We need a 7.5 kW AC servo motor with a holding brake and absolute position feedback. It's for machine builders who make gantry loaders, press feeders and palletisers, where a load is left hanging when the power goes. They buy on yearly contracts, about 3,000 motors a year in all, and judge us on price and on whether the motor drops straight into the old one's place. Keep the factory cost under 900 euros.

It must give 47.8 N m all day at 1500 rpm in 40 °C air, bolted to a steel machine frame, and 119 N m for a few seconds. Top speed is 3000 rpm, still at 7.5 kW. From the 200 V class drive, count on 190 V between lines, 65 A rms continuous and 230 A at the crest. With the power off it has to hold 50 N m; the brake supply is 24 V, give or take 10 %. Position to 17 bits a turn, with turns still counted while the cabinet is off (there's a 3.6 V battery in the cable). The shaft takes 1176 N sideways at its middle and 490 N along it, and the bearings should last 20,000 hours. Expect coolant and dust: IP67 with the plugs on, leaving out the shaft passage, where there's often gearbox oil. Stay within 500 mm long including the shaft, 200 wide, 210 above the shaft axis, and 45 kg.

Fixed for you: 114.3 h7 pilot, four 13.5 mm holes on a 200 mm circle, 42 h6 shaft standing out 113 mm with a 12 x 8 x 90 key and M16 centre thread, M10 threads for lifting eyes, and upward plugs: 32-17 for power, 14S-2 for the brake, ten-pin for feedback. We wind, turn, mill, grind, press, weld and paint in house. Outside we have foundries, forges, moulders, extruders, sheet-metal and gear shops, sintering, plating, rubber and electronics suppliers.

The designer's answer:

**1. What the loads come to**

- 7500 W / 157 rad/s is 47.7 N m, so the continuous torque and the power are one requirement.
- The bearings sit 257 mm apart, and the side load acts 80 mm in front of the front one. That bearing carries 1176 x 337 / 257 = 1542 N, the rear one 366 N.
- Spray and dust rule out an open machine. An outside fan would add length and clog, so there is none.

**2. Winding inside 500 mm**

A distributed winding needs about 40 mm of end turns at each end. One coil on each of twelve teeth needs 12.5 mm. The motor is 450 mm long this way and would be about 505 mm the other, so tooth coils with ten poles win.

The bore is 98 mm and the stack 155 mm. Rated torque then asks for 21 kPa of shear in the air gap, reasonable for an enclosed motor.

Each coil has 16 turns of two 1.8 mm wires. Two coils are in series and two such pairs in parallel, so 32 turns count. I estimate 2.85 mWb for each turn cold and 2.62 hot.

- Cold line voltage at 3000 rpm: 1.732 x 4.44 x 250 x 32 x 0.00285 = 175 V. With 7.5 kW of load I estimate 183 V. A 17th turn would make that 194 V, over the drive's 190 V.
- Hot torque at 55 A: 1.732 x 161 V x 55 A / 314 rad/s = 48.8 N m.
- Current density: 27.5 A / 5.09 mm² = 5.4 A/mm².

**3. Getting thick wire onto closed teeth**

A winding needle with 1.9 mm enamelled wire will not work through a 3 mm slot mouth. Twelve separate tooth segments would, but the 0.7 mm running gap would then depend on twelve joints. I make each layer from two sheets: a star of teeth joined by 0.5 mm bridges, and a yoke ring. Finished coils slide on from outside, and the hot yoke closes over the dovetails. The price is more scrap steel and a little flux lost in the bridges.

**4. Housing: heat out, torque through**

A cast body with 1° of draft would gain 4.2 mm of wall on each side over 240 mm. An extrusion keeps one section, gets its grooves free and needs only one die, which serves the cost aim. It is 6063-T6, 176 mm across, bored 162 mm, with corners set back for the mounting bolts.

The stack is 0.25 mm larger than the bore. At 100 °C about 0.10 mm of grip remains. That is some 3.7 MPa, which at a friction of 0.1 holds over 2000 N m, so there is no key. Filled epoxy carries heat from the coils to the frame.

Rated torque takes about 54 A, so the copper loses 3 x 54² x 0.031 = 271 W. About 0.2 m² of surface at 12 W/m²K and 60 K sheds only 144 W. The rest, the brake coil's 34 W and an iron loss not yet worked out must leave through the flange into the machine.

**5. Rotor and shaft**

Twenty magnets sit in two rows on an 86 mm laminated core. Cogging repeats every 6°, so the rows are staggered by 3°. At 3000 rpm each 62 g magnet pulls outward with about 280 N. The 0.3 mm glass band sees 280 x 10 / 6.28 / (0.3 x 77.5) = 19 MPa.

The C45 shaft bends with 94 N m at the front bearing: 10.5 MPa on 45 mm. The 42.5 mm circlip groove sees as much, or 42 MPa at a notch factor of 4; C45 bears some 250. A 6309 in front is clamped both ways and takes the axial load. A 6307 behind slides against a wave spring, because frame and shaft grow differently. An FKM lip seal faces the gearbox oil.

**6. Holding a hanging load**

A permanent-magnet brake releases only inside a window of current, which a hot coil and a 10 % supply tolerance narrow. A spring brake only needs enough current.

Six springs of 286 N clamp a lined disc on two faces at 59 mm mean radius. With friction down at 0.3 that holds 2 x 0.3 x 1716 x 0.059 = 61 N m, and at 0.42 it holds 85 N m. Hot, at 21.6 V, I estimate a pull of 3170 N across the 0.2 mm gap.

Behind the rear bearing the brake would need a sealed housing of its own. In front of it, it shares the frame, and its body overlaps the bearing by 13 mm.

**7. Position that ignores shaft growth**

A code disc straight on the shaft would move with the shaft's play and growth, and it has only 0.8 mm to the sensor. The encoder therefore has two small bearings of its own and rides on a 1 in 10 taper. A flat spring tether stops its base from turning. A ring magnet and two low-power latches count turns on the battery. The latches, their controller and the line driver must still be added to the board's model.

**8. Keeping water out, leads in**

- O-rings of 2 mm cord lie in 1.6 mm deep glands on both spigots that enter the frame.
- Square rings under box and lid are squeezed 22 %; flat gaskets seal the encoder cover and receptacles.
- Three 8 mm² phase leads carry 6.9 A/mm² at 55 A to 80 A contacts. Earth has its own screw on a bare boss.
- Loops let the lid lift 55 mm and the encoder cover 80 mm.

**9. Making it at 3,000 a year**

- Stamped: stator, yoke and rotor sheets, 310 of each per motor, and the balance plates.
- Extruded, then bored and milled: frame.
- Gravity die cast A356: flange, rear bracket and lifting blocks, whose thick places need risers.
- Pressure die cast A380: connector box, lid and encoder cover, whose walls are thin and drafted.
- Injection moulded: bobbin ends and busbar carrier in PBT-GF30, encoder base in PPS-GF40.
- Laser cut: busbars, retainer, armature, brake plate, disc and tether. They are flat, and 3,000 a year does not call for a die for each.
- Turned: shaft, brake body, brake hub, spacers and encoder hub.
- Other: brake springs coiled, lining pressed round its disc, gaskets and labels die cut, encoder board etched and populated.
- Bought: bearings, seals, magnets, wire, resin, receptacles, code disc, lamp, sensor and fasteners.

**10. Assembly and service**

1. Slide the coils on the star, shrink on the yoke, fit carrier and busbars, and solder.
2. Lower the hot frame over the stator and pot it round a mandrel.
3. Build the rotor, press it into the flange's bearing, add circlip and seal, guide it into the stator and bolt up.
4. Slide the tested brake onto its spline, then fit the rear bearing and circlip.
5. Slide on the bracket, bolt it, and screw the brake to it from outside.
6. Fit the encoder and store its zero with the rotor pulled to a pole.
7. Fit cover, box, leads, lid, lifting blocks, key and labels.

For service, an M4 screw in the encoder hub pushes it off its taper. With its bolts and the brake's three screws out, the bracket then slides off the rear bearing.

**11. Check against the brief**

| Target | Verdict |
|---|---|
| 47.8 N m continuous, 40 °C | To be tested: 48.8 N m estimated, and cooling depends on the machine frame |
| 119 N m peak | To be tested: 120 N m estimated at a 206 A crest |
| 7.5 kW at 3000 rpm on 190 V | To be tested: 183 V estimated |
| Drive current 65 A rms, 230 A crest | To be tested: 55 A and 206 A estimated |
| Hold 50 N m | Met by calculation: 59 N m at friction 0.3 and 0.39 mm gap; friction to be tested |
| Release at 24 V less 10 % | To be tested; at 10 % over, the coil's temperature at 41 W must be worked out |
| 17 bits, turns kept | Disc and latches are to provide it; accuracy to be tested |
| Shaft loads, 20,000 h | Fatigue met: about 2.5 kN on a 53 kN bearing gives over 50,000 h at 3000 rpm; grease life to be tested |
| IP67 | To be tested; the brake's MS3102A receptacle isn't a sealed class and needs a waterproof 14S-2 in its place |
| 500 x 200 mm, 210 mm above axis | Met: 450 x 176, and 187 mm |
| 45 kg | Met: 40.1 kg |
| Fixed faces, plugs and eye threads | Met: pilot 114.28, four 13.5 on 200, shaft 41.99 x 113, key 12 x 8 x 90, M16, M10; 32-17, 14S-2, ten-pin, all upward |
| 900 euros | Not costed; quotes and shop times must be summed before release. Extrusion, laser-cut flats and ready-wound coils serve it |

Weak spots:

- The torque margin is 2 %. If the winding's temperature, still to be calculated, bars more current, the stack must grow.
- The brake gap cannot be adjusted; I estimate release up to 0.39 mm. The buyer must say how many emergency stops it should outlast.
- Spline play lets a held load settle by about 0.7°. The buyer has yet to allow it; otherwise the disc's teeth need a closer fit.
- The brake hub's short key would see 161 MPa if the shrink fit took nothing; C45 yields above 300.
- The box's four M5 threads break into the frame's bore. They lie inside the box's seal, and the two over the winding are plugged during potting.

design.py (build123d, millimetres) builds the pieces and their assembly, and ends with product, the parts list, where each made piece names the folder of its shop programs. Its other words: bodies: what moves as one, the first standing still; joins: how the copies of a body hold; joints: a tree, each at 0 in the pose drawn; stops: copies that meet at the end of a range; springs: their two ends; cables: drawn only; order: each copy with the way it comes from, and how far; show: about six seconds of the product at work; stands: false if it is held, hung or bolted down; mounted: what a wall, door or bench holds; carries: the load of its use; yearly: how many are made in a year; spec: the ratings, loads, sizes and flows of such a product; drives: what moves each axis; tools: tool points with their payload. Part 1 of 3:

FILE: design.py
"""AC servo motor with holding brake and absolute encoder: 7.5 kW, 1500 rpm, 200 V class.

Pieces that lie round the shaft are built along their own Z, which points to the drive end; their Y is up.
Stations along the motor are measured from the mounting face.
"""
import functools
import math

from build123d import *


# ---------------------------------------------------------------- sizes
PITCH = {3: 0.5, 4: 0.7, 5: 0.8, 6: 1, 8: 1.25, 10: 1.5, 16: 2}
TAP_DRILL = {3: 2.5, 4: 3.3, 5: 4.2, 6: 5, 8: 6.8, 10: 8.5, 16: 14}
CLEARANCE = {3: 3.4, 4: 4.5, 5: 5.5, 6: 6.6, 8: 9}
COUNTERSINK = {4: 9, 5: 11.2}
LEAD = 0.5  # lead-in chamfer of seats and spigots
EDGE_BREAK = 0.4  # on the cut edges of flange and bracket that a hand meets
STOCK = 1.2  # machining stock on flange and bracket
DRAFT_OUT, DRAFT_IN = 1, 2
GASKET, GASKET_FITTED = 1, 0.8
SEAL, SEAL_GROOVE_W, SEAL_GROOVE_DEPTH = 2, 3.175, 1.55  # square rings under box and lid: squeezed 22 % when metal meets metal

# Frame
SQUARE = 176
HALF = SQUARE / 2
FRAME_L = 240
NOTCH = 58  # the corners are set back to here, for the mounting bolts
FINE_W, FINE_DEPTH = 1.5, 1.3
FLAT_GROOVES = (47.5, 50.5, 53.5)
NOTCH_GROOVES = (67, 70, 73, 76, 79, 82)
WIDE_W, WIDE_DEPTH, WIDE_GROOVES = 4.5, 4, (26, 33.5, 41)
STATOR_BORE = 162
TIE_BOLTS = [(-49, 80), (-80, -49), (49, -80), (80, 49)]
# Depths of the blind threads
TIE_THREAD, BLOCK_THREAD, RETAINER_THREAD, COVER_THREAD, LID_THREAD, EARTH_THREAD = 20, 12, 11, 9, 9, 9
BOX_THREAD, SPACER_THREAD, MOUNT_THREAD, END_THREAD, STUB_THREAD, SIGNAL_THREAD = 11, 12, 12, 35, 9, 5.5
SOCKET_THREADS, SOCKET_BOSS_H = {4: 7.2, 3: 5.7}, 4
DOWEL_AT, DOWEL_D, DOWEL_L, DOWEL_SEAT, DOWEL_HOLE = (30, 81.5), 4, 10, (3.98, 6.5), 4.3
SPIGOT_L, SPIGOT_PLAY, BRAKE_PILOT_PLAY = 7, 0.08, 0.12
CORD, GLAND_DEPTH, GLAND_W, GLAND_AT = 2, 1.6, 2.65, 2  # O-ring and its groove
LEAD_HOLE, LEAD_HOLE_AT = 36, -233
BOX_SEAT_W, BOX_SEAT_AT, BOX_SEAT_DEPTH, BOX_SEAT_ROUND = 58, -200, 0.8, 9.525  # milled flat and left bare
RESIN_GROOVES, RESIN_GROOVE_W, RESIN_GROOVE_DEPTH = (-47, -222), 5, 1  # they key the stator's resin both ways

# Flange: pilot 114.3 h7 and four M12 clearance holes on a 200 circle, the usual face of a 180 frame
FLANGE_T, FLANGE_OVER_CORNERS = 24, 233
PILOT_D, PILOT_H = 114.28, 3.2
MOUNT_CIRCLE, MOUNT_HOLE = 200, 13.5
HEAD_NOTCH_W, HEAD_NOTCH_DEPTH = 15, 11
FACE_RECESS_D, FACE_RECESS_FLOOR, SEAL_BOSS_D, SEAL_BOSS_H = 104, -3.5, 74, 2
CORE_HOLES = [(48.5, 77), (-77, 48.5), (-48.5, -77), (77, -48.5)]

# Bearings and seal: bore, outside, width
OIL_SEAL = (45, 62, 9)
FRONT_BEARING, FRONT_BEARING_AT = (45, 100, 25), -11
REAR_BEARING, REAR_BEARING_AT = (35, 80, 21), -270
FRONT_BEARING_END = FRONT_BEARING_AT - FRONT_BEARING[2]
REAR_BEARING_END = REAR_BEARING_AT - REAR_BEARING[2]
FLANGE_HUB_END = FRONT_BEARING_END + 0.2  # the outer ring stands proud, so that the retainer dishes over it and clamps it with 3 kN
THROAT_D = 59.6  # passes the front circlip while it is spread
WAVE_SPRING_H = 2
RETAINER_D, RETAINER_BORE, RETAINER_T = 130, 89, 3.42
RETAINER_SCREWS = (57.5, 4, 45)  # radius, count, first angle

# Rear bracket
BRACKET_L = 29
FRAME_END = -FLANGE_T - FRAME_L
BRACKET_END = FRAME_END - BRACKET_L
COVER_SEAT, ENCODER_SEAT = -297, -300
COVER_SEAT_D, COVER_PILOT_D, ENCODER_BORE, BEARING_HUB_D, BEARING_HUB_AT = 108, 75, 66, 88, -274
CREEP_RING_AT, CREEP_GLAND_DEPTH = -285.5, 1.5  # an O-ring keeps the sliding bearing from creeping in its hot seat
MOUNT_SPOT, SEAL_WASHER = (12.5, 1), (6.7, 11, 1)  # under the brake's screws

# Stator
SLOTS, SHEET, SHEETS = 12, 0.5, 310
STACK_L = SHEET * SHEETS
STACK_AT = -54
STACK_END = STACK_AT - STACK_L
STATOR_D, AIR_BORE = STATOR_BORE + 0.25, 98  # the frame goes on at 180 C and grips up to 155 C; at 100 C it is still 0.1 tight
TOOTH_W, TOOTH_NECK, TOOTH_TIP, SLOT_FLOOR, SLOT_MOUTH, BRIDGE = 14, 52, 1.4, 70.5, 3, 0.5
DOVETAIL_NECK, DOVETAIL_W, DOVETAIL_L, YOKE_GRIP = 8, 10, 3, 0.02
DOVETAIL_PLAY = 0.1  # on each flank: the yoke goes on at 150 C, and its seats draw outward as it grows
FIRST_SLOT = 180 / SLOTS
LINER, CUFF = 0.3, 3
BOBBIN_WALL, BOBBIN_H, SADDLE, SADDLE_W, SADDLE_ROUND, CHEEK_WIDTHS = 1.4, 12.5, 2, TOOTH_W + 0.1, 1.2, (21, 27)
COIL_TURNS, BARE_WIRE, ENAMEL = 16, 1.8, 0.05
COIL_IN, COIL_OUT, COIL_GAP, WIRE = TOOTH_NECK + LINER, 68.6, 0.9, BARE_WIRE + 2 * ENAMEL  # the wire over its enamel
CARRIER_AT, CARRIER_FLOOR, CARRIER_RIB, CARRIER_RIB_H = STACK_END - BOBBIN_H, 2, 1.9, 2.2
BUSBAR_W, BUSBAR_T, BUSBAR_PITCH, TAP_SLOT = 4, 1.9, 6.4, (2 * WIRE + 0.3, WIRE + 0.2)  # both wires of a coil's end pass side by side
BUSBAR_AT = CARRIER_AT - CARRIER_FLOOR
STAR_R, BUSBAR_PAST, TAP_ASIDE = 55, 2, 2.2  # neighbouring coils are in series; their outer ends leave this many degrees either side of the slot between them
PHASES = {phase: (STAR_R + track * BUSBAR_PITCH, FIRST_SLOT + TAP_ASIDE + turn) for phase, track, turn in (("U", 1, 0), ("V", 2, -120), ("W", 3, -60))}  # radius, first tap
SLEEVE_ANGLES, LANES = {"U": 45, "V": 64, "W": 116}, {"W": -9, "earth": -3, "U": 3, "V": 9}  # where a lead leaves its busbar, and where it lies across the box
PHASE_LEAD, LEAD_BEND = 5, 15.5
BARREL_D, BARREL_BORE, SLEEVE_L = 7.1, 4.5, 9.5  # JIS C 2806 crimp barrels for 8 mm2
TERMINAL_AT = BUSBAR_AT - BUSBAR_T - BARREL_D / 2
RESIN_BORE, RESIN_ENDS = AIR_BORE + 0.4, (STACK_AT + BOBBIN_H + 1, TERMINAL_AT - BARREL_D / 2 - 1.5)

# Rotor
POLES, MAGNET_ROWS, STAGGER = 10, 2, 3
CORE_D, CORE_BORE = 86, 55
MAGNET_D, MAGNET_EDGE, MAGNET_ARC, BAND = 96, 1.8, 34, 0.3
MAGNET_L = STACK_L / MAGNET_ROWS
BALANCE_T, BALANCE_HOLES = 3.04, (38, 10, 6)  # radius, count, diameter
CORE_KEY_W, CORE_KEY_DEPTH = 8, 3

# Shaft: end 42 h6 with a DIN 6885 A 12 x 8 key and an M16 centre thread
SHAFT_D, SHAFT_L = 41.99, 113
KEY_W, KEY_H, KEYWAY_DEPTH, SHORT_KEY_L = 12, 8, 5, 20
KEY_SEAT_W = KEY_W - 0.04
OUTPUT_KEY_L, OUTPUT_KEY_AT, END_CENTRE, STUB_CENTRE = 90, 63, 18, 4.5
SEAL_TRACK_D, COLLAR_D, HUB_SEAT_D, STUB_D = 44.95, 62, 44, 10
COLLAR_AT = STACK_AT + BALANCE_T
CORE_SEAT_END = STACK_END - BALANCE_T - 1
STUB_AT, STUB_END, STUB_TAPER = -295, -306, 1 / 10

# Brake
BRAKE_D, BRAKE_BORE, BRAKE_BODY_L, BRAKE_SEAT = 152, 74, 27, -283
BRAKE_FACE, BRAKE_ROOM = BRAKE_SEAT + BRAKE_BODY_L, BRAKE_D / 2 + 1
BRAKE_PILOT_L, BRAKE_RECESS_D, BRAKE_RECESS = BEARING_HUB_AT - BRAKE_SEAT + 0.5, REAR_BEARING[1] + 2, REAR_BEARING_AT - BRAKE_SEAT + 0.7
COIL_GROOVE, LEAD_SLOT, BRAKE_LEAD, BRAKE_LEAD_PITCH = (52, 63, 18.5), (6.35, 5), 1.8, 2.4
COIL_PLAY, RESIN_COVER, RESIN_SUNK = 0.3, 0.8, 0.2
BRAKE_CIRCLE = 69.5
BRAKE_SPRINGS, BRAKE_SPACERS, BRAKE_MOUNTS = (BRAKE_CIRCLE, 6, 15), (71, 6, 45), (BRAKE_CIRCLE, 3, 30)
# The springs press with 1720 N. Hot, at 21.6 V, the coil pulls 3170 N across the new gap, and still lifts them when wear has opened it to 0.39
SPRING_D, SPRING_WIRE, SPRING_COILS, SPRING_FREE, SPRING_POCKET = 10, 2, 6, 27.6, 22
AIR_GAP, ARMATURE_T, FIXED_PLATE_T, FIXED_PLATE_BORE, FIXED_PLATE_D = 0.2, 7.6, 6, 92, 157
# Two faces at 59 mean radius hold 85 N m with the lining's static friction of 0.42, and 61 N m if it falls to 0.3
LINING_D, LINING_BORE, FRICTION_T, LINING_STOCK = 131, 104, 6.5, 0.4
DISC_D, DISC_T, DISC_HOLES, DISC_HOLE_D = 126, 3.04, (57, 12, 0), 5
LINING_T = (FRICTION_T - DISC_T) / 2
SPACER_D, SPACER_BORE, SPACER_L = 9, 5.3, AIR_GAP + ARMATURE_T + FRICTION_T  # all three are faced or ground within 0.015
ARMATURE_AT = BRAKE_FACE + AIR_GAP
DISC_AT = ARMATURE_AT + ARMATURE_T + LINING_T
FIXED_PLATE_AT = BRAKE_FACE + SPACER_L
HUB_AT, HUB_L, HUB_KEYWAY, HUB_LEAD = -230, 22, 25.3, (5, 3)
HUB_END = HUB_AT - HUB_L
SPLINE_MODULE, SPLINE_TEETH, SPLINE_PLAY = 2, 34, 0.2

# Encoder. It rides on the shaft's taper with two bearings of its own, so that the shaft's play and growth move neither gap nor track
ENCODER_BEARING, ENCODER_BEARINGS_AT, BOND = (15, 24, 5), (-296, -302.5), 0.02
TETHER_T, TETHER_PLATE, TETHER_GAP, TETHER_ARM, TETHER_TAB, TETHER_SKEW, TETHER_BORE = 0.3, 42, 1.5, 1.2, 6.8, 22, 31
BASE_SCREWS, BASE_FEET, TETHER_SCREW_L, ACCESS_D = (28.5, 2, 45), (28.5, 2, 135), 6.5, 6.2
BASE_D, BASE_T, BASE_FOOT_H, BASE_BOSS_D, BASE_RIB_BORE = 66, 2.2, 1, 29, 21.8
BASE_AT, BASE_FILLET = ENCODER_SEAT - TETHER_T - BASE_FOOT_H, BASE_T / 2
POSTS, BOARD_AT, BOARD_D, BOARD_BORE, BOARD_HOLE, BOARD_T = (28, 3, 30), -313, 66, 8, 2.7, 1.6
PEGS, PEG_D, PEG_L, PEG_HOLE = (29, 2, 0), 2, BOARD_T + 0.6, 2.05  # they put the sensor on its track
TRACK_R, LAMP_D, LAMP_L = 18.5, 4.7, 5.5
CODE_DISC_AT, CODE_DISC, TURN_MAGNET = -310, (14, 44, 1), (14, 20, 1)
ENCODER_HUB_AT, ENCODER_HUB_D, ENCODER_HUB_L, HUB_SHOULDER_D = ENCODER_BEARINGS_AT[0], 24, 16, 17.6
BACK_OFF = 4  # the hub's M3 screw passes through this thread; for service, an M4 screw in it pushes the hub off the taper
BOARD_SCREW_L, DISC_PILOT_D = 9.5, CODE_DISC[0] - 0.2  # the disc is centred on its track, then glued
SOCKET_AT, PLUG_PITCH, LAMP_PADS, LAMP_PITCH = 11, 1.25, 27.5, 2.5

# Encoder cover
COVER_D, COVER_END, COVER_ROUND, COVER_PAD_W, COVER_PAD_TOP = 79, -337, 11, 30, 48
COVER_AT = COVER_SEAT - GASKET_FITTED
COVER_L = COVER_AT - COVER_END
COVER_WALL, COVER_PAD_T, COVER_EAR, COVER_EAR_T, COVER_SCREWS = 3, 8, 5.5, 4, (47, 4, 45)

# Connector box
BOX_AT, BOX_L, BOX_W, BOX_H, BOX_WALL, BOX_FLOOR = -241.5, 108, 65, 68.4, 3.5, 4.6
BOX_MOUTH, MOUTH_CORNER = (BOX_L - 2 * BOX_WALL, BOX_W - 2 * BOX_WALL), 9.3
LID_L, LID_W, LID_T = 111, 68, 4.5
LID_SCREWS = (100, 57)
# The box stands on the frame alone, on a foot round the leads' hole, and clears the bracket
FOOT_AT, FOOT, FOOT_H, FOOT_SEAL, BOX_STOCK = LEAD_HOLE_AT - BOX_AT, (58, 52), 1.6, (52, 45.6, 5), 0.8
BOX_SCREWS, BOX_SPOT = [(FOOT_AT + x, y) for x in (19.5, -19.5) for y in (-17, 17)], 10.5
EARTH_AT, EARTH_BOSS_H, EARTH_SPOT, WASHER_T = -41, 15, 13, 0.6
EARTH_RING_D, EARTH_LUG_T, EARTH_BARREL = 12, 1.2, (9.3, 17.8)  # JIS C 2805 R8-5
BOX_BASE = HALF - BOX_SEAT_DEPTH
LID_BASE = BOX_BASE + BOX_H

# Receptacles: MIL-DTL-5015 shells 32 and 14S, and a ten-pin encoder receptacle
# The pins of inserts 32-17 and 14S-2 are listed A to D: seen from the plug, clockwise from the key, which is toward the rear
POWER = dict(at=-257, pad=2.5, square=57.2, plate=3.2, holes=44.45, screw=4, barrel=50.8, bore=45, high=20, rear=44.5, cutout=46, pin=5.7, cup=8,
             pins=[(-7.5, 7.5), (7.5, 7.5), (7.5, -7.5), (-7.5, -7.5)])
BRAKE = dict(at=-207.5, pad=1.5, square=30.2, plate=2.4, holes=23, screw=3, barrel=22.2, bore=18, high=13, rear=19, cutout=20, pin=1.6, cup=2.8,
             pins=[(-2.4, 2.4), (2.4, 2.4), (2.4, -2.4), (-2.4, -2.4)])
SIGNAL = dict(at=-319.5, square=26, plate=2.5, holes=19, screw=3, barrel=16, bore=12.4, high=7, rear=15, cutout=16, pin=1, cup=1.6,
              pins=[(x, y) for x, row in ((-2.6, (-2.4, 0, 2.4)), (0, (-3.6, -1.2, 1.2, 3.6)), (2.6, (-2.4, 0, 2.4))) for y in row])
REAR_SHELL, CUP_L = 8, 6

# Lifting blocks and labels
BLOCK_D, BLOCK_H, WING_W, WING_H, BLOCK_PITCH, BLOCK_OFFSET, BLOCK_MOUTH = 20, 21.5, 14.5, 15.5, 35.5, 43, 12
BLOCKS = [(-154, -BLOCK_OFFSET), (-154 + BLOCK_PITCH, BLOCK_OFFSET)]
BLOCK_SCREWS = [(x + side * BLOCK_PITCH / 2, y) for x, y in BLOCKS for side in (-1, 1)]
SPARE_HOLE, SPARE_MOUTH = (BLOCKS[0][0] + 1.5 * BLOCK_PITCH, -BLOCK_OFFSET), 7.5
LABEL, LABEL_AT, WARNING_SIDE, WARNING_AT, FILM = (52, 34), (-147.5, -1.5), 17, (-34, -3), 0.2


# ---------------------------------------------------------------- helpers
def polar(radius, angle):
    return radius * math.cos(math.radians(angle)), radius * math.sin(math.radians(angle))


def ring_of(radius, count, first):
    return [polar(radius, first + k * 360 / count) for k in range(count)]


def turned(corner, angle):
    return tuple(Vector(*corner).rotate(Axis.Z, angle))[:2]


def corners_of(length, width):
    return [(i * length / 2, j * width / 2) for i in (-1, 1) for j in (-1, 1)]


def lean(depth, angle=DRAFT_IN):
    return depth * math.tan(math.radians(angle))


def outline(corners, plane=Plane.XY):
    """A sketch from corners (x, y), or (x, y, radius) where they are rounded."""
    with BuildSketch(plane) as sketch:
        Polygon(*[c[:2] for c in corners], align=None)
        for c in corners:
            if len(c) > 2:
                fillet(sketch.vertices().sort_by_distance(c[:2])[0], c[2])
    return sketch.sketch


def section(*corners):
    """Half a section through Z, from corners (radius, z)."""
    return outline(corners, Plane.XZ)


def band(inner, outer, z0, z1):
    return section((inner, z0), (outer, z0), (outer, z1), (inner, z1))


def drafted(sketch, z0, z1, angle):
    """A sketch drawn from z0 to z1, its sides leaning in by angle."""
    with BuildPart() as part:
        extrude(sketch.moved(Pos(0, 0, z0)), z1 - z0, dir=(0, 0, 1))
        draft(part.faces().filter_by(Plane.XY, reverse=True), Plane.XY.offset(z0), angle if z1 > z0 else -angle)
    return part.part


def drill_depth(size, depth):
    """How deep the tap drill's full diameter goes under a blind thread."""
    return depth + 1.6 * PITCH[size]


@functools.cache
def drilled(d, depth):
    """A drill's blind hole, from z = 0 down."""
    with BuildPart() as hole:
        revolve(section((0, 1), (d / 2, 1), (d / 2, -depth), (0, -depth - 0.3 * d)), Axis.Z)
    return hole.part


@functools.cache
def tapped(size, depth, mouth=None):
    """A blind tapped hole with a chamfered mouth, from z = 0 down."""
    r, core, floor = size / 2, TAP_DRILL[size] / 2, -drill_depth(size, depth)
    rim = mouth / 2 if mouth else r + 0.25
    with BuildPart() as hole:
        revolve(section((0, 1), (rim, 1), (rim, 0), (r, r - rim), (r, -depth), (core, -depth), (core, floor), (0, floor - 0.6 * core)), Axis.Z)
    return hole.part


@functools.cache
def cored(d, depth, angle=DRAFT_IN):
    """A core pin's tapered hole, from z = 0 down."""
    with BuildPart() as hole:
        revolve(section((0, 1), (d / 2 + lean(1, angle), 1), (d / 2 - lean(depth, angle), -depth), (0, -depth)), Axis.Z)
    return hole.part


def from_below(x, y, z):
    return Location((x, y, z), (180, 0, 0))


def from_top(x, y, z):
    """A place on a face that looks along +Y."""
    return Location((x, y, z), (-90, 0, 0))


def rim_at(part, z):
    """The outer edge of a part's widest face at this height."""
    return max((face.outer_wire() for face in part.faces().filter_by(Plane.XY).filter_by_position(Axis.Z, z - 0.01, z + 0.01)), key=lambda wire: wire.length)


def spigot_profile(way):
    """The turned outside of a spigot with its O-ring groove, from its shoulder at z = 0."""
    r = (STATOR_BORE - SPIGOT_PLAY) / 2
    floor = STATOR_BORE / 2 - GLAND_DEPTH
    steps = [(r, 0), (r, GLAND_AT), (floor, GLAND_AT), (floor, GLAND_AT + GLAND_W), (r, GLAND_AT + GLAND_W), (r, SPIGOT_L - LEAD), (r - LEAD, SPIGOT_L)]
    return [(x, way * z) for x, z in steps]


# ---------------------------------------------------------------- housing
def housing_outline(fine):
    """The cross-shaped outline that frame and bracket share; only the extrusion has the fine grooves."""
    with BuildSketch() as sketch:
        RectangleRounded(SQUARE, 2 * NOTCH, 1.5)
        RectangleRounded(2 * NOTCH, SQUARE, 1.5)
        with BuildSketch(mode=Mode.ADD):
            Circle(HALF)
            Rectangle(SQUARE - 20, SQUARE - 20, mode=Mode.INTERSECT)
        with Locations(*[(side * HALF, way * y) for side in (-1, 1) for way in (-1, 1) for y in WIDE_GROOVES]):
            RectangleRounded(2 * WIDE_DEPTH, WIDE_W, 1.2, mode=Mode.SUBTRACT)
        if fine:
            spots = [(HALF, y) for y in FLAT_GROOVES] + [(NOTCH, y) for y in NOTCH_GROOVES]
            with PolarLocations(0, 4):
                with Locations(*[(x, way * y) for x, y in spots for way in (-1, 1)]):
                    SlotOverall(2 * FINE_DEPTH, FINE_W, mode=Mode.SUBTRACT)
    return sketch.sketch


def resin_key(z):
    return band(STATOR_BORE / 2 - 1, STATOR_BORE / 2 + RESIN_GROOVE_DEPTH, z - RESIN_GROOVE_W / 2, z + RESIN_GROOVE_W / 2)


def make_frame():
    bore = STATOR_BORE / 2
    with BuildPart() as frame:
        extrude(housing_outline(fine=True), -FRAME_L, dir=(0, 0, 1))
        revolve(section((0, 0), (bore + LEAD, 0), (bore, -3 * LEAD), (bore, 3 * LEAD - FRAME_L), (bore + LEAD, -FRAME_L), (0, -FRAME_L)), Axis.Z, mode=Mode.SUBTRACT)
        for station in RESIN_GROOVES:
            revolve(resin_key(station + FLANGE_T), Axis.Z, mode=Mode.SUBTRACT)
        with BuildSketch(Plane.XZ.offset(-HALF)):
            with Locations((0, BOX_SEAT_AT + FLANGE_T)):
                RectangleRounded(BOX_SEAT_W, BOX_L, BOX_SEAT_ROUND, align=(Align.CENTER, Align.MAX))
        extrude(amount=BOX_SEAT_DEPTH, mode=Mode.SUBTRACT)
        with Locations(*[(x, y, 0) for x, y in TIE_BOLTS], *[from_below(x, y, -FRAME_L) for x, y in TIE_BOLTS]):
            add(tapped(8, TIE_THREAD), mode=Mode.SUBTRACT)
        with Locations((*DOWEL_AT, 0), from_below(*DOWEL_AT, -FRAME_L)):
            add(drilled(*DOWEL_SEAT), mode=Mode.SUBTRACT)
        with Locations(*[from_top(y, HALF, x + FLANGE_T) for x, y in BLOCK_SCREWS]):
            add(tapped(6, BLOCK_THREAD), mode=Mode.SUBTRACT)
        with Locations(from_top(SPARE_HOLE[1], HALF, SPARE_HOLE[0] + FLANGE_T)):
            add(tapped(6, BLOCK_THREAD, mouth=SPARE_MOUTH), mode=Mode.SUBTRACT)
        with Locations(*[from_top(y, BOX_BASE, BOX_AT + x + FLANGE_T) for x, y in BOX_SCREWS]):
            add(tapped(5, BOX_THREAD), mode=Mode.SUBTRACT)
        with Locations(from_top(0, HALF, LEAD_HOLE_AT + FLANGE_T)):
            Cylinder(LEAD_HOLE / 2, 30, mode=Mode.SUBTRACT)
    return frame.part


@functools.cache
def flange_casting():
    back, hub_end, tip = -FLANGE_T - STOCK, FLANGE_HUB_END - STOCK, -FLANGE_T - SPIGOT_L
    seat, spigot, pilot = FRONT_BEARING[1] / 2, STATOR_BORE / 2, PILOT_D / 2
    recess, boss, web = FACE_RECESS_D / 2, SEAL_BOSS_D / 2, -6
    with BuildPart() as casting:
        with BuildSketch(Plane.XY.offset(back)):
            Circle(FLANGE_OVER_CORNERS / 2)
            Rectangle(SQUARE, SQUARE, mode=Mode.INTERSECT)
        extrude(amount=STOCK - back, taper=DRAFT_OUT)
        # Pilot in front; spigot and bearing hub behind, with a cored channel between them
        revolve(section((0, 0), (pilot + STOCK + 0.2, 0), (pilot + STOCK, PILOT_H + STOCK), (0, PILOT_H + STOCK)), Axis.Z)
        revolve(section((0, back), (spigot + STOCK + 0.3, back), (spigot + STOCK, tip), (seat + 5, tip), (seat + 4.8, hub_end), (0, hub_end)), Axis.Z)
        revolve(section((seat + 5, tip), (seat + 5.9, web, 3), (spigot - 5.4, web, 3), (spigot - 4.5, tip)), Axis.Z, mode=Mode.SUBTRACT)
        with BuildSketch(mode=Mode.PRIVATE) as channel_rib:
            Rectangle(24, 4.6)
        rib = drafted(channel_rib.sketch, web + 1, web - 16, DRAFT_IN)
        with PolarLocations(seat + 15.5, 8):
            add(rib)
        with Locations(*[(x, y, web + 1) for x, y in ring_of(*RETAINER_SCREWS)]):
            Cone(4.4, 5.5, web + 1 - hub_end, align=(Align.CENTER, Align.CENTER, Align.MAX))
        # Ribbed recess round the seal's boss
        revolve(section((0, 5), (recess + 0.15, 5), (recess - 0.6, FACE_RECESS_FLOOR, 1.5), (boss + 0.5, FACE_RECESS_FLOOR, 1.5), (boss, SEAL_BOSS_H), (0, SEAL_BOSS_H)),
                Axis.Z, mode=Mode.SUBTRACT)
        with BuildSketch(Plane.XY.offset(FACE_RECESS_FLOOR - 1)):
            with PolarLocations((recess + boss) / 2, 8, 22.5):
                Rectangle(recess - boss + 4, 4.6)
        extrude(amount=5, taper=5)
        revolve(section((0, 3), (29.8, 3), (28.4, FRONT_BEARING_AT + 2), (43.6, FRONT_BEARING_AT + 2, 1.5), (44, FRONT_BEARING_AT - STOCK),
                        (seat - STOCK - 0.7, FRONT_BEARING_AT - STOCK, 1.5), (seat - STOCK, hub_end), (0, hub_end)), Axis.Z, mode=Mode.SUBTRACT)
        # Notches in the edge for the tie bolts' heads
        with BuildSketch(mode=Mode.PRIVATE) as notch:
            with Locations((TIE_BOLTS[3][0] + 10, TIE_BOLTS[3][1])):
                SlotCenterToCenter(20, HEAD_NOTCH_W - 0.5)
        cutter = drafted(notch.sketch, -HEAD_NOTCH_DEPTH, 2, -3)
        with PolarLocations(0, 4):
            add(cutter, mode=Mode.SUBTRACT)
        with Locations(*[(x, y, STOCK) for x, y in ring_of(MOUNT_CIRCLE / 2, 4, 45)]):
            add(cored(MOUNT_HOLE - 2, STOCK - back), mode=Mode.SUBTRACT)
        with Locations(*[(x, y, -HEAD_NOTCH_DEPTH) for x, y in TIE_BOLTS]):
            add(cored(CLEARANCE[8] - 2, -back - HEAD_NOTCH_DEPTH), mode=Mode.SUBTRACT)
        with Locations(*[from_below(x, y, back) for x, y in CORE_HOLES]):
            add(cored(11, 19), mode=Mode.SUBTRACT)
    return casting.part


@functools.cache
def turned_flange():
    seat, seal, pilot, seal_floor = FRONT_BEARING[1] / 2, OIL_SEAL[1] / 2, PILOT_D / 2, SEAL_BOSS_H - OIL_SEAL[2]
    spigot = [(r, z - FLANGE_T) for r, z in spigot_profile(-1)]
    with BuildPart() as flange:
        add(flange_casting())
        revolve(section((0, PILOT_H), (pilot - LEAD, PILOT_H), (pilot, PILOT_H - LEAD), (pilot, 0), (120, 0), (120, 6), (0, 6)), Axis.Z, mode=Mode.SUBTRACT)
        revolve(section((120, -FLANGE_T), *spigot, (spigot[-1][0], FLANGE_HUB_END), (0, FLANGE_HUB_END), (0, -40), (120, -40)), Axis.Z, mode=Mode.SUBTRACT)
        revolve(section((0, FRONT_BEARING_AT), (seat, FRONT_BEARING_AT), (seat, FLANGE_HUB_END + LEAD), (seat + LEAD, FLANGE_HUB_END), (0, FLANGE_HUB_END)),
                Axis.Z, mode=Mode.SUBTRACT)
        revolve(section((0, SEAL_BOSS_H), (seal + LEAD, SEAL_BOSS_H), (seal, SEAL_BOSS_H - 2 * LEAD), (seal, seal_floor), (THROAT_D / 2, seal_floor),
                        (THROAT_D / 2, FRONT_BEARING_AT), (0, FRONT_BEARING_AT)), Axis.Z, mode=Mode.SUBTRACT)
    return flange.part


def make_flange():
    mounts = ring_of(MOUNT_CIRCLE / 2, 4, 45)
    with BuildPart() as flange:
        add(turned_flange())
        for face in (0, -FLANGE_T):
            chamfer(rim_at(flange, face).edges(), EDGE_BREAK)
        with Locations(*mounts, *[from_below(x, y, -FLANGE_T) for x, y in mounts]):
            CounterSinkHole(MOUNT_HOLE / 2, MOUNT_HOLE / 2 + EDGE_BREAK, FLANGE_T / 2, counter_sink_angle=90)
        with Locations(*TIE_BOLTS):
            Hole(CLEARANCE[8] / 2)
        with Locations(*[from_below(x, y, FLANGE_HUB_END) for x, y in ring_of(*RETAINER_SCREWS)]):
            add(tapped(4, RETAINER_THREAD), mode=Mode.SUBTRACT)
        with Locations(from_below(*DOWEL_AT, -FLANGE_T)):
            add(drilled(DOWEL_HOLE, DOWEL_L / 2 + 1), mode=Mode.SUBTRACT)
    return flange.part


@functools.cache
def bracket_casting():
    """z = 0 is the face that meets the frame."""
    seat, spigot, hub, floor = REAR_BEARING[1] / 2, STATOR_BORE / 2, BEARING_HUB_D / 2, 4.5 - BRACKET_L
    brake, hub_top = BRAKE_SEAT - FRAME_END + STOCK, BEARING_HUB_AT - FRAME_END
    cover, encoder = COVER_SEAT - FRAME_END - STOCK, ENCODER_SEAT - FRAME_END - STOCK
    spring, pilot, bore = REAR_BEARING_END - WAVE_SPRING_H - FRAME_END, COVER_PILOT_D / 2 + STOCK, ENCODER_BORE / 2
    with BuildPart() as casting:
        add(drafted(housing_outline(fine=False), STOCK, -BRACKET_L, DRAFT_OUT))
        revolve(section((0, 0), (spigot + STOCK + 0.3, 0), (spigot + STOCK, SPIGOT_L), (0, SPIGOT_L)), Axis.Z)
        revolve(section((0, floor), (COVER_SEAT_D / 2 + 0.4, floor), (COVER_SEAT_D / 2, cover), (pilot + 0.2, cover), (pilot, encoder), (0, encoder)), Axis.Z)
        revolve(section((0, SPIGOT_L), (BRAKE_ROOM - STOCK, SPIGOT_L), (BRAKE_ROOM - STOCK - 1.1, floor, 3), (hub + 2.8, floor, 2), (hub + 2.5, brake), (hub + STOCK + 0.3, brake), (hub + STOCK, hub_top),
                        (seat - STOCK, hub_top), (seat - STOCK - 0.7, spring + STOCK, 1.5), (bore + 0.2, spring + STOCK), (bore, spring - 2), (bore + 0.3, encoder), (0, encoder)),
                Axis.Z, mode=Mode.SUBTRACT)
        with BuildSketch(Plane.XY.offset(floor - 1)):
            with PolarLocations(61.5, 6, BRAKE_MOUNTS[2]):
                Rectangle(34, 4.6)
        extrude(amount=brake - floor - 1, taper=DRAFT_IN)
        with BuildSketch(Plane.XY.offset(floor - 1)):
            with PolarLocations(BRAKE_CIRCLE + 3, *BRAKE_MOUNTS[1:]):
                SlotCenterToCenter(6, 13)
        extrude(amount=brake - floor + 1, taper=DRAFT_IN)
        with Locations(*[(x, y, floor - 1) for x, y in ring_of(*COVER_SCREWS)]):
            Cone(4.9, 4.4, brake - floor + 1, align=(Align.CENTER, Align.CENTER, Align.MIN))
        # Two lugs for the encoder's tether
        with BuildSketch(mode=Mode.PRIVATE) as plan:
            SlotCenterToCenter(4, 8)
        lug = drafted(plan.sketch, spring - 2, encoder, DRAFT_IN)
        with PolarLocations(BASE_SCREWS[0] + 2, *BASE_SCREWS[1:]):
            add(lug)
        with Locations(*[from_below(x, y, -BRACKET_L) for x, y in TIE_BOLTS]):
            add(cored(CLEARANCE[8] - 2, BRACKET_L + STOCK, 1.5), mode=Mode.SUBTRACT)
        with Locations(*[(x, y, STOCK) for x, y in CORE_HOLES]):
            add(cored(11, 25), mode=Mode.SUBTRACT)
    return casting.part


@functools.cache
def turned_bracket():
    seat, pilot, rim = REAR_BEARING[1] / 2 + 0.01, COVER_PILOT_D / 2, COVER_SEAT_D / 2
    hub_top, spring, gland = BEARING_HUB_AT - FRAME_END, REAR_BEARING_END - WAVE_SPRING_H - FRAME_END, CREEP_RING_AT - FRAME_END
    cover, encoder = COVER_SEAT - FRAME_END, ENCODER_SEAT - FRAME_END
    spigot = spigot_profile(1)
    with BuildPart() as bracket:
        add(bracket_casting())
        revolve(section((120, 0), *spigot, (120, SPIGOT_L)), Axis.Z, mode=Mode.SUBTRACT)
        revolve(section((0, hub_top), (seat + LEAD, hub_top), (seat, hub_top - LEAD), (seat, spring), (0, spring)), Axis.Z, mode=Mode.SUBTRACT)
        revolve(band(seat - 1, seat + CREEP_GLAND_DEPTH, gland - GLAND_W / 2, gland + GLAND_W / 2), Axis.Z, mode=Mode.SUBTRACT)
        revolve(section((0, encoder), (pilot - LEAD, encoder), (pilot, encoder + LEAD), (pilot, cover), (rim - EDGE_BREAK, cover), (rim + 1, cover + 1 + EDGE_BREAK),
                        (rim + 1, encoder - 2), (0, encoder - 2)), Axis.Z, mode=Mode.SUBTRACT)
    return bracket.part


def make_rear_bracket():
    with BuildPart() as bracket:
        add(turned_bracket())
        chamfer(rim_at(bracket, 0).edges(), EDGE_BREAK)
        revolve(band((BEARING_HUB_D - BRAKE_PILOT_PLAY) / 2, BRAKE_ROOM, BRAKE_SEAT - FRAME_END, SPIGOT_L), Axis.Z, mode=Mode.SUBTRACT)
        with Locations(*TIE_BOLTS):
            Hole(CLEARANCE[8] / 2)
        with Locations(*[from_below(x, y, -BRACKET_L) for x, y in ring_of(*BRAKE_MOUNTS)]):
            CounterBoreHole(CLEARANCE[6] / 2, MOUNT_SPOT[0] / 2, MOUNT_SPOT[1])
        with Locations(*ring_of(*BASE_SCREWS)):
            Hole(3 / 2)
        with Locations(*[from_below(x, y, COVER_SEAT - FRAME_END) for x, y in ring_of(*COVER_SCREWS)]):
            add(tapped(4, COVER_THREAD), mode=Mode.SUBTRACT)
        with Locations((*DOWEL_AT, 0)):
            add(drilled(DOWEL_HOLE, DOWEL_L / 2 + 1), mode=Mode.SUBTRACT)
    return bracket.part


def make_bearing_retainer():
    with BuildPart() as retainer:
        revolve(band(RETAINER_BORE / 2, RETAINER_D / 2, 0, RETAINER_T), Axis.Z)
        with Locations(*[(x, y, RETAINER_T) for x, y in ring_of(*RETAINER_SCREWS)]):
            CounterSinkHole(CLEARANCE[4] / 2, COUNTERSINK[4] / 2, counter_sink_angle=90)
    return retainer.part


@functools.cache
def lifting_block_casting():
    with BuildPart() as casting:
        with BuildSketch():
            SlotCenterToCenter(BLOCK_PITCH, WING_W + 0.5)
        extrude(amount=WING_H, taper=1.3)
        Cone(BLOCK_D / 2 + 0.4, BLOCK_D / 2, BLOCK_H, align=(Align.CENTER, Align.CENTER, Align.MIN))
        with Locations((0, 0, BLOCK_H)):
            add(cored(TAP_DRILL[10] - 2, BLOCK_H), mode=Mode.SUBTRACT)
    return casting.part


def make_lifting_block():
    """Takes a DIN 580 M10 eye bolt."""
    with BuildPart() as block:
        add(lifting_block_casting())
        with Locations((0, 0, BLOCK_H)):
            CounterSinkHole(10 / 2, BLOCK_MOUTH / 2, counter_sink_angle=90)
        with GridLocations(BLOCK_PITCH, 0, 2, 1):
            Hole(CLEARANCE[6] / 2)
    return block.part


def mouth_outline(grow=0, corner=MOUTH_CORNER):
    """The box's mouth, or a line that runs grow outside it. Its corners are cut off to keep the lid's screws outside the seal."""
    (x, y), cut = (size / 2 + grow for size in BOX_MOUTH), corner + grow * (2 - math.sqrt(2))
    side = [(x - cut, -y), (x, cut - y), (x, y - cut), (x - cut, y)]
    return outline([(way * u, way * v, 3 + grow) for way in (1, -1) for u, v in side])


def lid_seal_line(grow=0):
    return mouth_outline(BOX_WALL / 2 + grow, MOUTH_CORNER + 0.4)


def foot_seal_line(grow=0):
    with BuildSketch() as sketch:
        with Locations((FOOT_AT, 0)):
            RectangleRounded(FOOT_SEAL[0] + 2 * grow, FOOT_SEAL[1] + 2 * grow, FOOT_SEAL[2] + grow)
    return sketch.sketch


def seal_loop(line, width):
    with BuildSketch() as sketch:
        add(line(width / 2))
        add(line(-width / 2), mode=Mode.SUBTRACT)
    return sketch.sketch


@functools.cache
def box_room():
    with BuildPart() as room:
        add(drafted(mouth_outline(), BOX_H + BOX_STOCK, BOX_FLOOR, 1.2))
        fillet(room.edges().group_by(Axis.Z)[0], 1.5)
        with BuildSketch():
            with Locations((EARTH_AT, 0)):
                Circle(6)
        extrude(amount=EARTH_BOSS_H + BOX_STOCK, taper=3, mode=Mode.SUBTRACT)
    return room.part


@functools.cache
def box_casting():
    top = BOX_H + BOX_STOCK
    with BuildPart() as casting:
        with BuildSketch(mode=Mode.PRIVATE) as rim:
            RectangleRounded(BOX_L, BOX_W, 3)
        add(drafted(rim.sketch, top, FOOT_H, 0.7))
        with BuildSketch(Plane.YZ):
            Polygon(*[(side * y, z) for side in (-1, 1) for y, z in ((27.5, FOOT_H), (37.5, FOOT_H + 10), (37.5, top))[::side]], align=None)
        extrude(amount=BOX_L, both=True, mode=Mode.INTERSECT)
        with BuildSketch(mode=Mode.PRIVATE) as foot:
            with Locations((FOOT_AT, 0)):
                RectangleRounded(*FOOT, 8)
        add(drafted(foot.sketch, FOOT_H, -BOX_STOCK, 3))
        add(box_room(), mode=Mode.SUBTRACT)
        with Locations((EARTH_AT, 0, EARTH_BOSS_H + BOX_STOCK)):
            add(cored(TAP_DRILL[5] - 0.2, EARTH_THREAD + 1, 3), mode=Mode.SUBTRACT)
        with Locations((FOOT_AT, 0, BOX_FLOOR)):
            add(cored(LEAD_HOLE + 0.8, BOX_FLOOR + BOX_STOCK, 4), mode=Mode.SUBTRACT)
    return casting.part


def make_connector_box():
    with BuildPart() as box:
        add(box_casting())
        Box(2 * BOX_L, 2 * BOX_W, BOX_H, align=(Align.CENTER, Align.CENTER, Align.MIN), mode=Mode.INTERSECT)
        extrude(seal_loop(foot_seal_line, SEAL_GROOVE_W), SEAL_GROOVE_DEPTH, dir=(0, 0, 1), mode=Mode.SUBTRACT)
        with Locations(*[(x, y, BOX_H) for x, y in corners_of(*LID_SCREWS)]):
            add(tapped(4, LID_THREAD), mode=Mode.SUBTRACT)
        with Locations((EARTH_AT, 0, EARTH_BOSS_H)):
            Cylinder(EARTH_SPOT / 2, 1, align=(Align.CENTER, Align.CENTER, Align.MIN), mode=Mode.SUBTRACT)
            add(tapped(5, EARTH_THREAD), mode=Mode.SUBTRACT)
        with Locations(*[(x, y, BOX_FLOOR) for x, y in BOX_SCREWS]):
            CounterBoreHole(CLEARANCE[5] / 2, BOX_SPOT / 2, WASHER_T)
    return box.part


@functools.cache
def lid_casting():
    with BuildPart() as casting:
        with BuildSketch():
            RectangleRounded(LID_L, LID_W, 2)
        extrude(amount=LID_T, taper=3)
        fillet(casting.edges().group_by(Axis.Z)[-1], 0.8)
        for socket in (POWER, BRAKE):
            with BuildSketch(Plane.XY.offset(LID_T)):
                with Locations((socket["at"] - BOX_AT, 0)):
                    RectangleRounded(socket["square"] + 1, socket["square"] + 1, 3)
            extrude(amount=socket["pad"], taper=5)
        fillet([edge for root in casting.faces().filter_by(Plane.XY).sort_by(Axis.Z)[1].inner_wires() for edge in root.edges()], 0.6)
        for socket in (POWER, BRAKE):
            with Locations((socket["at"] - BOX_AT, 0, LID_T + socket["pad"])):
                add(cored(socket["cutout"] + 0.4, LID_T + socket["pad"], 4), mode=Mode.SUBTRACT)
            # Bosses keep the receptacle's threads blind
            with Locations((socket["at"] - BOX_AT, 0)), Locations(*corners_of(socket["holes"], socket["holes"])):
                Cone(socket["screw"], socket["screw"] + 0.4, SOCKET_BOSS_H, align=(Align.CENTER, Align.CENTER, Align.MAX))
        # Four lips find the box's long walls
        with BuildSketch(mode=Mode.PRIVATE) as plan:
            SlotOverall(20, 2.4)
        lip = drafted(plan.sketch, 0, -2.5, 6)
        with GridLocations(36, BOX_MOUTH[1] - 3.1, 2, 2):
            add(lip)
    return casting.part


def make_box_lid():
    with BuildPart() as lid:
        add(lid_casting())
        extrude(seal_loop(lid_seal_line, SEAL_GROOVE_W), SEAL_GROOVE_DEPTH, dir=(0, 0, 1), mode=Mode.SUBTRACT)
        with Locations(*corners_of(*LID_SCREWS)):
            Hole(CLEARANCE[4] / 2)
        for socket in (POWER, BRAKE):
            with Locations((socket["at"] - BOX_AT, 0, LID_T + socket["pad"])), Locations(*corners_of(socket["holes"], socket["holes"])):
                add(tapped(socket["screw"], SOCKET_THREADS[socket["screw"]]), mode=Mode.SUBTRACT)
    return lid.part


def cover_outline(radius, width, top):
    with BuildSketch() as sketch:
        Circle(radius)
        RectangleRounded(width, top, 1.5, align=(Align.CENTER, Align.MIN))
    return sketch.sketch


def cover_foot():
    with BuildSketch() as sketch:
        add(cover_outline(COVER_D / 2 + 2, COVER_PAD_W + 4, COVER_PAD_TOP + 2))
        with PolarLocations(COVER_SCREWS[0] / 2, *COVER_SCREWS[1:]):
            SlotCenterToCenter(COVER_SCREWS[0], 2 * COVER_EAR + 0.4)
    return sketch.sketch


def cover_mouth():
    return cover_outline(COVER_PILOT_D / 2 + 0.2, COVER_PAD_W - 2 * COVER_WALL + 2, COVER_PAD_TOP - COVER_PAD_T)


@functools.cache
def cover_casting():
    grow, mouth, floor = lean(COVER_L, DRAFT_OUT), COVER_PILOT_D / 2 + 0.2, COVER_WALL - COVER_L
    with BuildPart() as casting:
        revolve(section((0, 0), (COVER_D / 2 + grow, 0), (COVER_D / 2, -COVER_L, COVER_ROUND), (0, -COVER_L)), Axis.Z)
        with BuildSketch(mode=Mode.PRIVATE) as pad:
            RectangleRounded(COVER_PAD_W + 2 * grow, COVER_PAD_TOP + grow + 0.3, 1.5, align=(Align.CENTER, Align.MIN))
        add(drafted(pad.sketch, 0, -COVER_L, DRAFT_OUT))
        add(drafted(cover_foot(), 0, -COVER_EAR_T, 2))
        revolve(section((0, 0), (mouth, 0), (mouth - lean(-floor, 1.6), floor, COVER_ROUND - COVER_WALL), (0, floor)), Axis.Z, mode=Mode.SUBTRACT)
        with BuildSketch(mode=Mode.PRIVATE) as notch:
            RectangleRounded(COVER_PAD_W - 2 * COVER_WALL + 2, COVER_PAD_TOP - COVER_PAD_T, 2, align=(Align.CENTER, Align.MIN))
        with BuildPart(mode=Mode.SUBTRACT) as under_pad:
            add(drafted(notch.sketch, 0, floor + 1, 1.6))
            fillet(under_pad.edges().group_by(Axis.Z)[0], 0.6)
    return casting.part


def make_encoder_cover():
    middle = SIGNAL["at"] - COVER_AT
    with BuildPart() as cover:
        add(cover_casting())
        with Locations((0, COVER_PAD_TOP, -COVER_EAR_T - 2)):
            Box(2 * COVER_PAD_W, 5, COVER_L, align=(Align.CENTER, Align.MIN, Align.MAX), mode=Mode.SUBTRACT)
        with Locations(from_top(0, COVER_PAD_TOP, middle)):
            Cylinder(SIGNAL["cutout"] / 2, 3 * COVER_PAD_T, mode=Mode.SUBTRACT)
            with Locations(*corners_of(SIGNAL["holes"], SIGNAL["holes"])):
                add(tapped(3, SIGNAL_THREAD), mode=Mode.SUBTRACT)
        with Locations(*ring_of(*COVER_SCREWS)):
            Hole(CLEARANCE[4] / 2)
    return cover.part


def make_box_gasket():
    with BuildPart() as gasket:
        extrude(seal_loop(foot_seal_line, SEAL), SEAL, dir=(0, 0, 1))
    return gasket.part


def make_lid_gasket():
    with BuildPart() as gasket:
        extrude(seal_loop(lid_seal_line, SEAL), SEAL, dir=(0, 0, 1))
    return gasket.part


def make_cover_gasket():
    with BuildPart() as gasket:
        with BuildSketch():
            add(cover_foot())
            add(cover_mouth(), mode=Mode.SUBTRACT)
            with Locations(*ring_of(*COVER_SCREWS)):
                Circle(CLEARANCE[4] / 2, mode=Mode.SUBTRACT)
        extrude(amount=GASKET)
    return gasket.part


def make_rating_label():
    with BuildPart() as label:
        with BuildSketch():
            RectangleRounded(*LABEL, 1)
        extrude(amount=FILM)
    return label.part


def make_warning_label():
    with BuildPart() as label:
        extrude(outline([(*corner, 1.5) for corner in ring_of(WARNING_SIDE / math.sqrt(3), 3, 90)]), FILM)
    return label.part


# ---------------------------------------------------------------- stator
TEETH = [k * 360 / SLOTS for k in range(SLOTS)]
SLOT_CORNER = (SLOT_FLOOR, SLOT_FLOOR * math.tan(math.radians(FIRST_SLOT)))
STAR_TAPS = (STAR_R, SLOTS // 2, FIRST_SLOT - TAP_ASIDE)
PHASE_TAPS = {phase: (radius, 2, first) for phase, (radius, first) in PHASES.items()}
LINKS = ((COIL_IN + COIL_OUT) / 2, SLOTS // 2, FIRST_SLOT)
LINK_AT, LINK_L, COIL_END_AT = STACK_AT + 7.5, 12, STACK_END - CUFF - 1

def tooth_flank(floor):
    """The +Y side of a tooth that lies along X, from the yoke to the bridge that closes the slot."""
    mouth = [turned((AIR_BORE / 2 + height, -SLOT_MOUTH / 2), FIRST_SLOT) for height in (TOOTH_TIP, BRIDGE)]
    return [(floor, TOOTH_W / 2), (TOOTH_NECK, TOOTH_W / 2), *mouth]


def dovetail(floor, play=0):
    return [(floor + DOVETAIL_L, DOVETAIL_W / 2 + play), (floor, DOVETAIL_NECK / 2 + play)]


def both_sides(side):
    return [(x, -y) for x, y in side[::-1]] + side


def make_stator_lamination():
    """The star of teeth. Wound coils slide onto it from outside; its thin bridges saturate, and cost under 2 % of the torque."""
    tooth = both_sides(dovetail(SLOT_FLOOR + YOKE_GRIP) + tooth_flank(SLOT_FLOOR + YOKE_GRIP))
    with BuildPart() as lamination:
        with BuildSketch():
            Polygon(*[turned(corner, angle) for angle in TEETH for corner in tooth], align=None)
            Circle(AIR_BORE / 2, mode=Mode.SUBTRACT)
        extrude(amount=SHEET)
    return lamination.part


def make_yoke_lamination():
    """The ring that is shrunk over the teeth's dovetails once the coils are on; it grips their tips and shoulders."""
    seat = [*both_sides(dovetail(SLOT_FLOOR, DOVETAIL_PLAY)), SLOT_CORNER]
    with BuildPart() as lamination:
        with BuildSketch():
            Circle(STATOR_D / 2)
            Polygon(*[turned(corner, angle) for angle in TEETH for corner in seat], align=None, mode=Mode.SUBTRACT)
        extrude(amount=SHEET)
    return lamination.part


def coil_side(along):
    """How far a coil reaches from the middle of its tooth."""
    return along * math.tan(math.radians(FIRST_SLOT)) - COIL_GAP


def coil_plan(grow):
    """Both sides of a coil and the tooth between them, seen along the shaft."""
    aside = grow / math.cos(math.radians(FIRST_SLOT))
    side = [(along, coil_side(along) + aside) for along in (COIL_OUT + grow, COIL_IN - grow)]
    return outline(both_sides(side))


def coil_window(grow, along):
    """The tooth with its two saddles, seen along it."""
    with BuildSketch(Plane.YZ.offset(along)) as sketch:
        RectangleRounded(SADDLE_W + 2 * grow, STACK_L + 2 * (SADDLE + grow), SADDLE_ROUND + grow)
    return sketch.sketch


@functools.cache
def coil_outside():
    with BuildPart() as solid:
        extrude(coil_window(coil_side(COIL_IN) - SADDLE_W / 2, COIL_IN), COIL_OUT - COIL_IN)
        draft(solid.faces().filter_by(Plane.YZ, reverse=True), Plane.YZ.offset(COIL_IN), -FIRST_SLOT)
    return solid.part


def make_stator_coil():
    """Wound round a tooth that lies along X; it fills half of each slot. Round the bore the coils are wound +, -, -, +, and so on."""
    with BuildPart() as coil:
        add(coil_outside())
        extrude(coil_window(LINER, 0), SLOT_FLOOR, mode=Mode.SUBTRACT)
    return coil.part


def make_slot_liner():
    """Lies under the coil, round tooth and saddles; its flaps fold over the coil's sides, part the phases and stand out of the core."""
    with BuildPart() as liner:
        with BuildSketch():
            add(coil_plan(LINER))
            add(coil_plan(0), mode=Mode.SUBTRACT)
        extrude(amount=STACK_L / 2 + CUFF, both=True)
        extrude(coil_window(LINER, COIL_IN), COIL_OUT - COIL_IN)
        extrude(coil_window(0, 0), SLOT_FLOOR, mode=Mode.SUBTRACT)
    return liner.part


CHEEKS = list(zip((COIL_IN - LINER - BOBBIN_WALL / 2, COIL_OUT + LINER + BOBBIN_WALL / 2), CHEEK_WIDTHS))


def make_bobbin_end():
    """Sits on a tooth that lies along X, with the stack's end at z = 0."""
    with BuildPart() as bobbin:
        with BuildSketch(Plane.YZ.offset(CHEEKS[0][0])):
            Rectangle(SADDLE_W, SADDLE, align=(Align.CENTER, Align.MIN))
        extrude(amount=CHEEKS[1][0] - CHEEKS[0][0])
        fillet(bobbin.edges().filter_by(Axis.X).group_by(Axis.Z)[-1], SADDLE_ROUND)
        for middle, width in CHEEKS:
            with BuildSketch():
                with Locations((middle, 0)):
                    Rectangle(BOBBIN_WALL, width)
            extrude(amount=BOBBIN_H, taper=0.7)
    return bobbin.part


def tap_slots(*rings, grow=0):
    with BuildSketch() as sketch:
        for ring in rings:
            with PolarLocations(*ring):
                SlotOverall(TAP_SLOT[0] + 2 * grow, TAP_SLOT[1] + 2 * grow, rotation=90)
    return sketch.sketch


@functools.cache
def make_busbar_carrier():
    """z = 0 lies on the bobbins; four tracks open to the rear."""
    inner, outer = STAR_R - BUSBAR_PITCH / 2, STAR_R + 3.5 * BUSBAR_PITCH
    with BuildPart() as carrier:
        revolve(band(inner - CARRIER_RIB / 2, outer + CARRIER_RIB / 2, -CARRIER_FLOOR, 0), Axis.Z)
        for k in range(5):
            middle = inner + k * BUSBAR_PITCH
            revolve(band(middle - CARRIER_RIB / 2, middle + CARRIER_RIB / 2, -CARRIER_FLOOR - CARRIER_RIB_H, -CARRIER_FLOOR), Axis.Z)
        # Pads that centre it on the bobbins' outer cheeks
        with PolarLocations(CHEEKS[1][0] + BOBBIN_WALL / 2 + 0.8, SLOTS // 2):
            Box(1.2, 8, 2, align=(Align.CENTER, Align.CENTER, Align.MIN))
        extrude(tap_slots(STAR_TAPS, *PHASE_TAPS.values(), grow=0.1), -CARRIER_FLOOR, dir=(0, 0, 1), mode=Mode.SUBTRACT)
    return carrier.part


def make_star_busbar():
    with BuildPart() as busbar:
        revolve(band(STAR_R - BUSBAR_W / 2, STAR_R + BUSBAR_W / 2, 0, BUSBAR_T), Axis.Z)
        extrude(tap_slots(STAR_TAPS), BUSBAR_T, dir=(0, 0, 1), mode=Mode.SUBTRACT)
    return busbar.part


def phase_busbar(phase):
    radius, first = PHASES[phase]
    with BuildPart() as busbar:
        with BuildSketch():
            SlotArc(Edge.make_circle(radius, start_angle=first - BUSBAR_PAST, end_angle=first + 180 + BUSBAR_PAST), BUSBAR_W)
            add(tap_slots(PHASE_TAPS[phase]), mode=Mode.SUBTRACT)
        extrude(amount=BUSBAR_T, dir=(0, 0, 1))
    return busbar.part


def make_busbar_u():
    return phase_busbar("U")


def make_busbar_v():
    return phase_busbar("V")


def make_busbar_w():
    return phase_busbar("W")


def make_lead_terminal():
    """A sleeve along Y, with the flat that crimping leaves."""
    with BuildPart() as terminal:
        with BuildSketch(Plane.XZ):
            Circle(BARREL_D / 2)
            Rectangle(BUSBAR_W - 0.6, BARREL_D / 2, align=(Align.CENTER, Align.MIN))
            Circle(BARREL_BORE / 2, mode=Mode.SUBTRACT)
        extrude(amount=SLEEVE_L / 2, both=True)
    return terminal.part


def lead_line(phase):
    """A phase lead's way from its sleeve: along its track, then up in its lane."""
    radius, lane = PHASES[phase][0], LANES[phase]
    leaves = math.degrees(math.acos((lane + math.copysign(LEAD_BEND, lane)) / (radius + LEAD_BEND)))
    with BuildLine() as way:
        track = CenterArc((0, 0), radius, SLEEVE_ANGLES[phase], leaves - SLEEVE_ANGLES[phase])
        bend = TangentArc(track @ 1, (lane, polar(radius + LEAD_BEND, leaves)[1]), tangent=track % 1)
        Line(bend @ 1, (lane, HALF + 1))
    return way.wire()


def tap_root(radius):
    """Where the end of a coil that goes to a track of this radius leaves its end turn."""
    return min(radius, COIL_OUT - 0.5)


@functools.cache
def coil_room():
    """What a coil takes up with its liner and bobbin ends."""
    with BuildPart() as room:
        add(coil_outside())
        extrude(coil_plan(LINER), STACK_L / 2 + CUFF, both=True)
        for middle, width in CHEEKS:
            with Locations(*[(middle, 0, end * (STACK_L + BOBBIN_H) / 2) for end in (-1, 1)]):
                Box(BOBBIN_WALL + 2 * LINER, width, BOBBIN_H)
    return room.part


def make_stator_potting():
    """Filled epoxy, poured under vacuum in the frame round a mandrel: it fills the slots, and buries end turns, busbars and sleeves."""
    slot = tooth_flank(SLOT_FLOOR)
    with BuildPart() as resin:
        for face, end, groove in zip((STACK_AT, STACK_END), RESIN_ENDS, RESIN_GROOVES):
            revolve(band(RESIN_BORE / 2, STATOR_BORE / 2, *sorted((face, end))), Axis.Z)
            revolve(resin_key(groove), Axis.Z)
        with BuildSketch(Plane.XY.offset(STACK_END)):
            with PolarLocations(0, SLOTS):
                Polygon(*[turned((x, -y), 2 * FIRST_SLOT) for x, y in slot], *slot[::-1], SLOT_CORNER, align=None)
        extrude(amount=STACK_L)
        # Two of the box's threads open over the winding; their plugs leave room for the screws' tips
        with Locations(*[from_top(y, BOX_BASE, BOX_AT + x) for x, y in BOX_SCREWS if BOX_AT + x > RESIN_ENDS[1]]):
            Cylinder(5 / 2, BOX_THREAD, align=(Align.CENTER, Align.CENTER, Align.MAX), mode=Mode.SUBTRACT)
        with Locations((0, 0, STACK_AT - STACK_L / 2)), PolarLocations(0, SLOTS):
            add(coil_room(), mode=Mode.SUBTRACT)
        with Locations((0, 0, LINK_AT)), PolarLocations(*LINKS):
            Box(TAP_SLOT[0], LINK_L, TAP_SLOT[1], mode=Mode.SUBTRACT)
        with Locations((0, 0, CARRIER_AT)):
            add(make_busbar_carrier(), mode=Mode.SUBTRACT)
        for radius, count, first in (STAR_TAPS, *PHASE_TAPS.values()):
            with Locations((0, 0, COIL_END_AT)), PolarLocations((radius + tap_root(radius)) / 2, count, first):
                Box(radius - tap_root(radius) + TAP_SLOT[1] + 0.4, TAP_SLOT[0] + 0.4, COIL_END_AT - CARRIER_AT, align=(Align.CENTER, Align.CENTER, Align.MAX), mode=Mode.SUBTRACT)
        extrude(tap_slots(STAR_TAPS, *PHASE_TAPS.values(), grow=0.2).moved(Pos(0, 0, CARRIER_AT)), -CARRIER_FLOOR - BUSBAR_T, dir=(0, 0, 1), mode=Mode.SUBTRACT)
        with Locations((0, 0, BUSBAR_AT - BUSBAR_T)):
            add([make_star_busbar(), *map(phase_busbar, PHASES)], mode=Mode.SUBTRACT)
        for phase, angle in SLEEVE_ANGLES.items():
            with Locations((0, 0, TERMINAL_AT)), PolarLocations(PHASES[phase][0], 1, angle):
                add(make_lead_terminal(), mode=Mode.SUBTRACT)
            way = lead_line(phase).moved(Pos(0, 0, TERMINAL_AT))
            with BuildSketch(Plane(way @ 0, z_dir=way % 0)):
                Circle(PHASE_LEAD / 2)
            sweep(path=way, mode=Mode.SUBTRACT)
    return resin.part


# ---------------------------------------------------------------- rotor
CIRCLIPS = {45: (42.5, 1.75, 1.85, 4.7), 44: (41.5, 1.75, 1.85, 4.6), 35: (33, 1.5, 1.6, 3.9)}  # DIN 471: groove, thickness, groove width, web
SHAFT_GROOVES = [(45, FRONT_BEARING_AT), (44, HUB_END - CIRCLIPS[44][2]), (35, REAR_BEARING_END - CIRCLIPS[35][2])]  # size, rear flank
# Steps from the drive end: diameter, where it ends, and the lead-in at the edge that faces away from the collar
SHAFT_FRONT = [(SHAFT_D, PILOT_H, 1), (SEAL_TRACK_D, FRONT_BEARING_AT + 1, 0.8), (FRONT_BEARING[0] + 0.01, FRONT_BEARING_END, 0), (CORE_BORE, FRONT_BEARING_END - 4, LEAD), (COLLAR_D, COLLAR_AT, LEAD)]
SHAFT_REAR = [(CORE_BORE + 0.06, CORE_SEAT_END, LEAD), (CORE_BORE - 3, HUB_AT, LEAD), (HUB_SEAT_D + 0.04, REAR_BEARING_AT, LEAD),
              (REAR_BEARING[0] + 0.01, STUB_AT, 1)]


def stub_at(station, stock=0):
    """The radius of the encoder's taper."""
    return (STUB_D + STUB_TAPER * (station - ENCODER_HUB_AT)) / 2 + stock
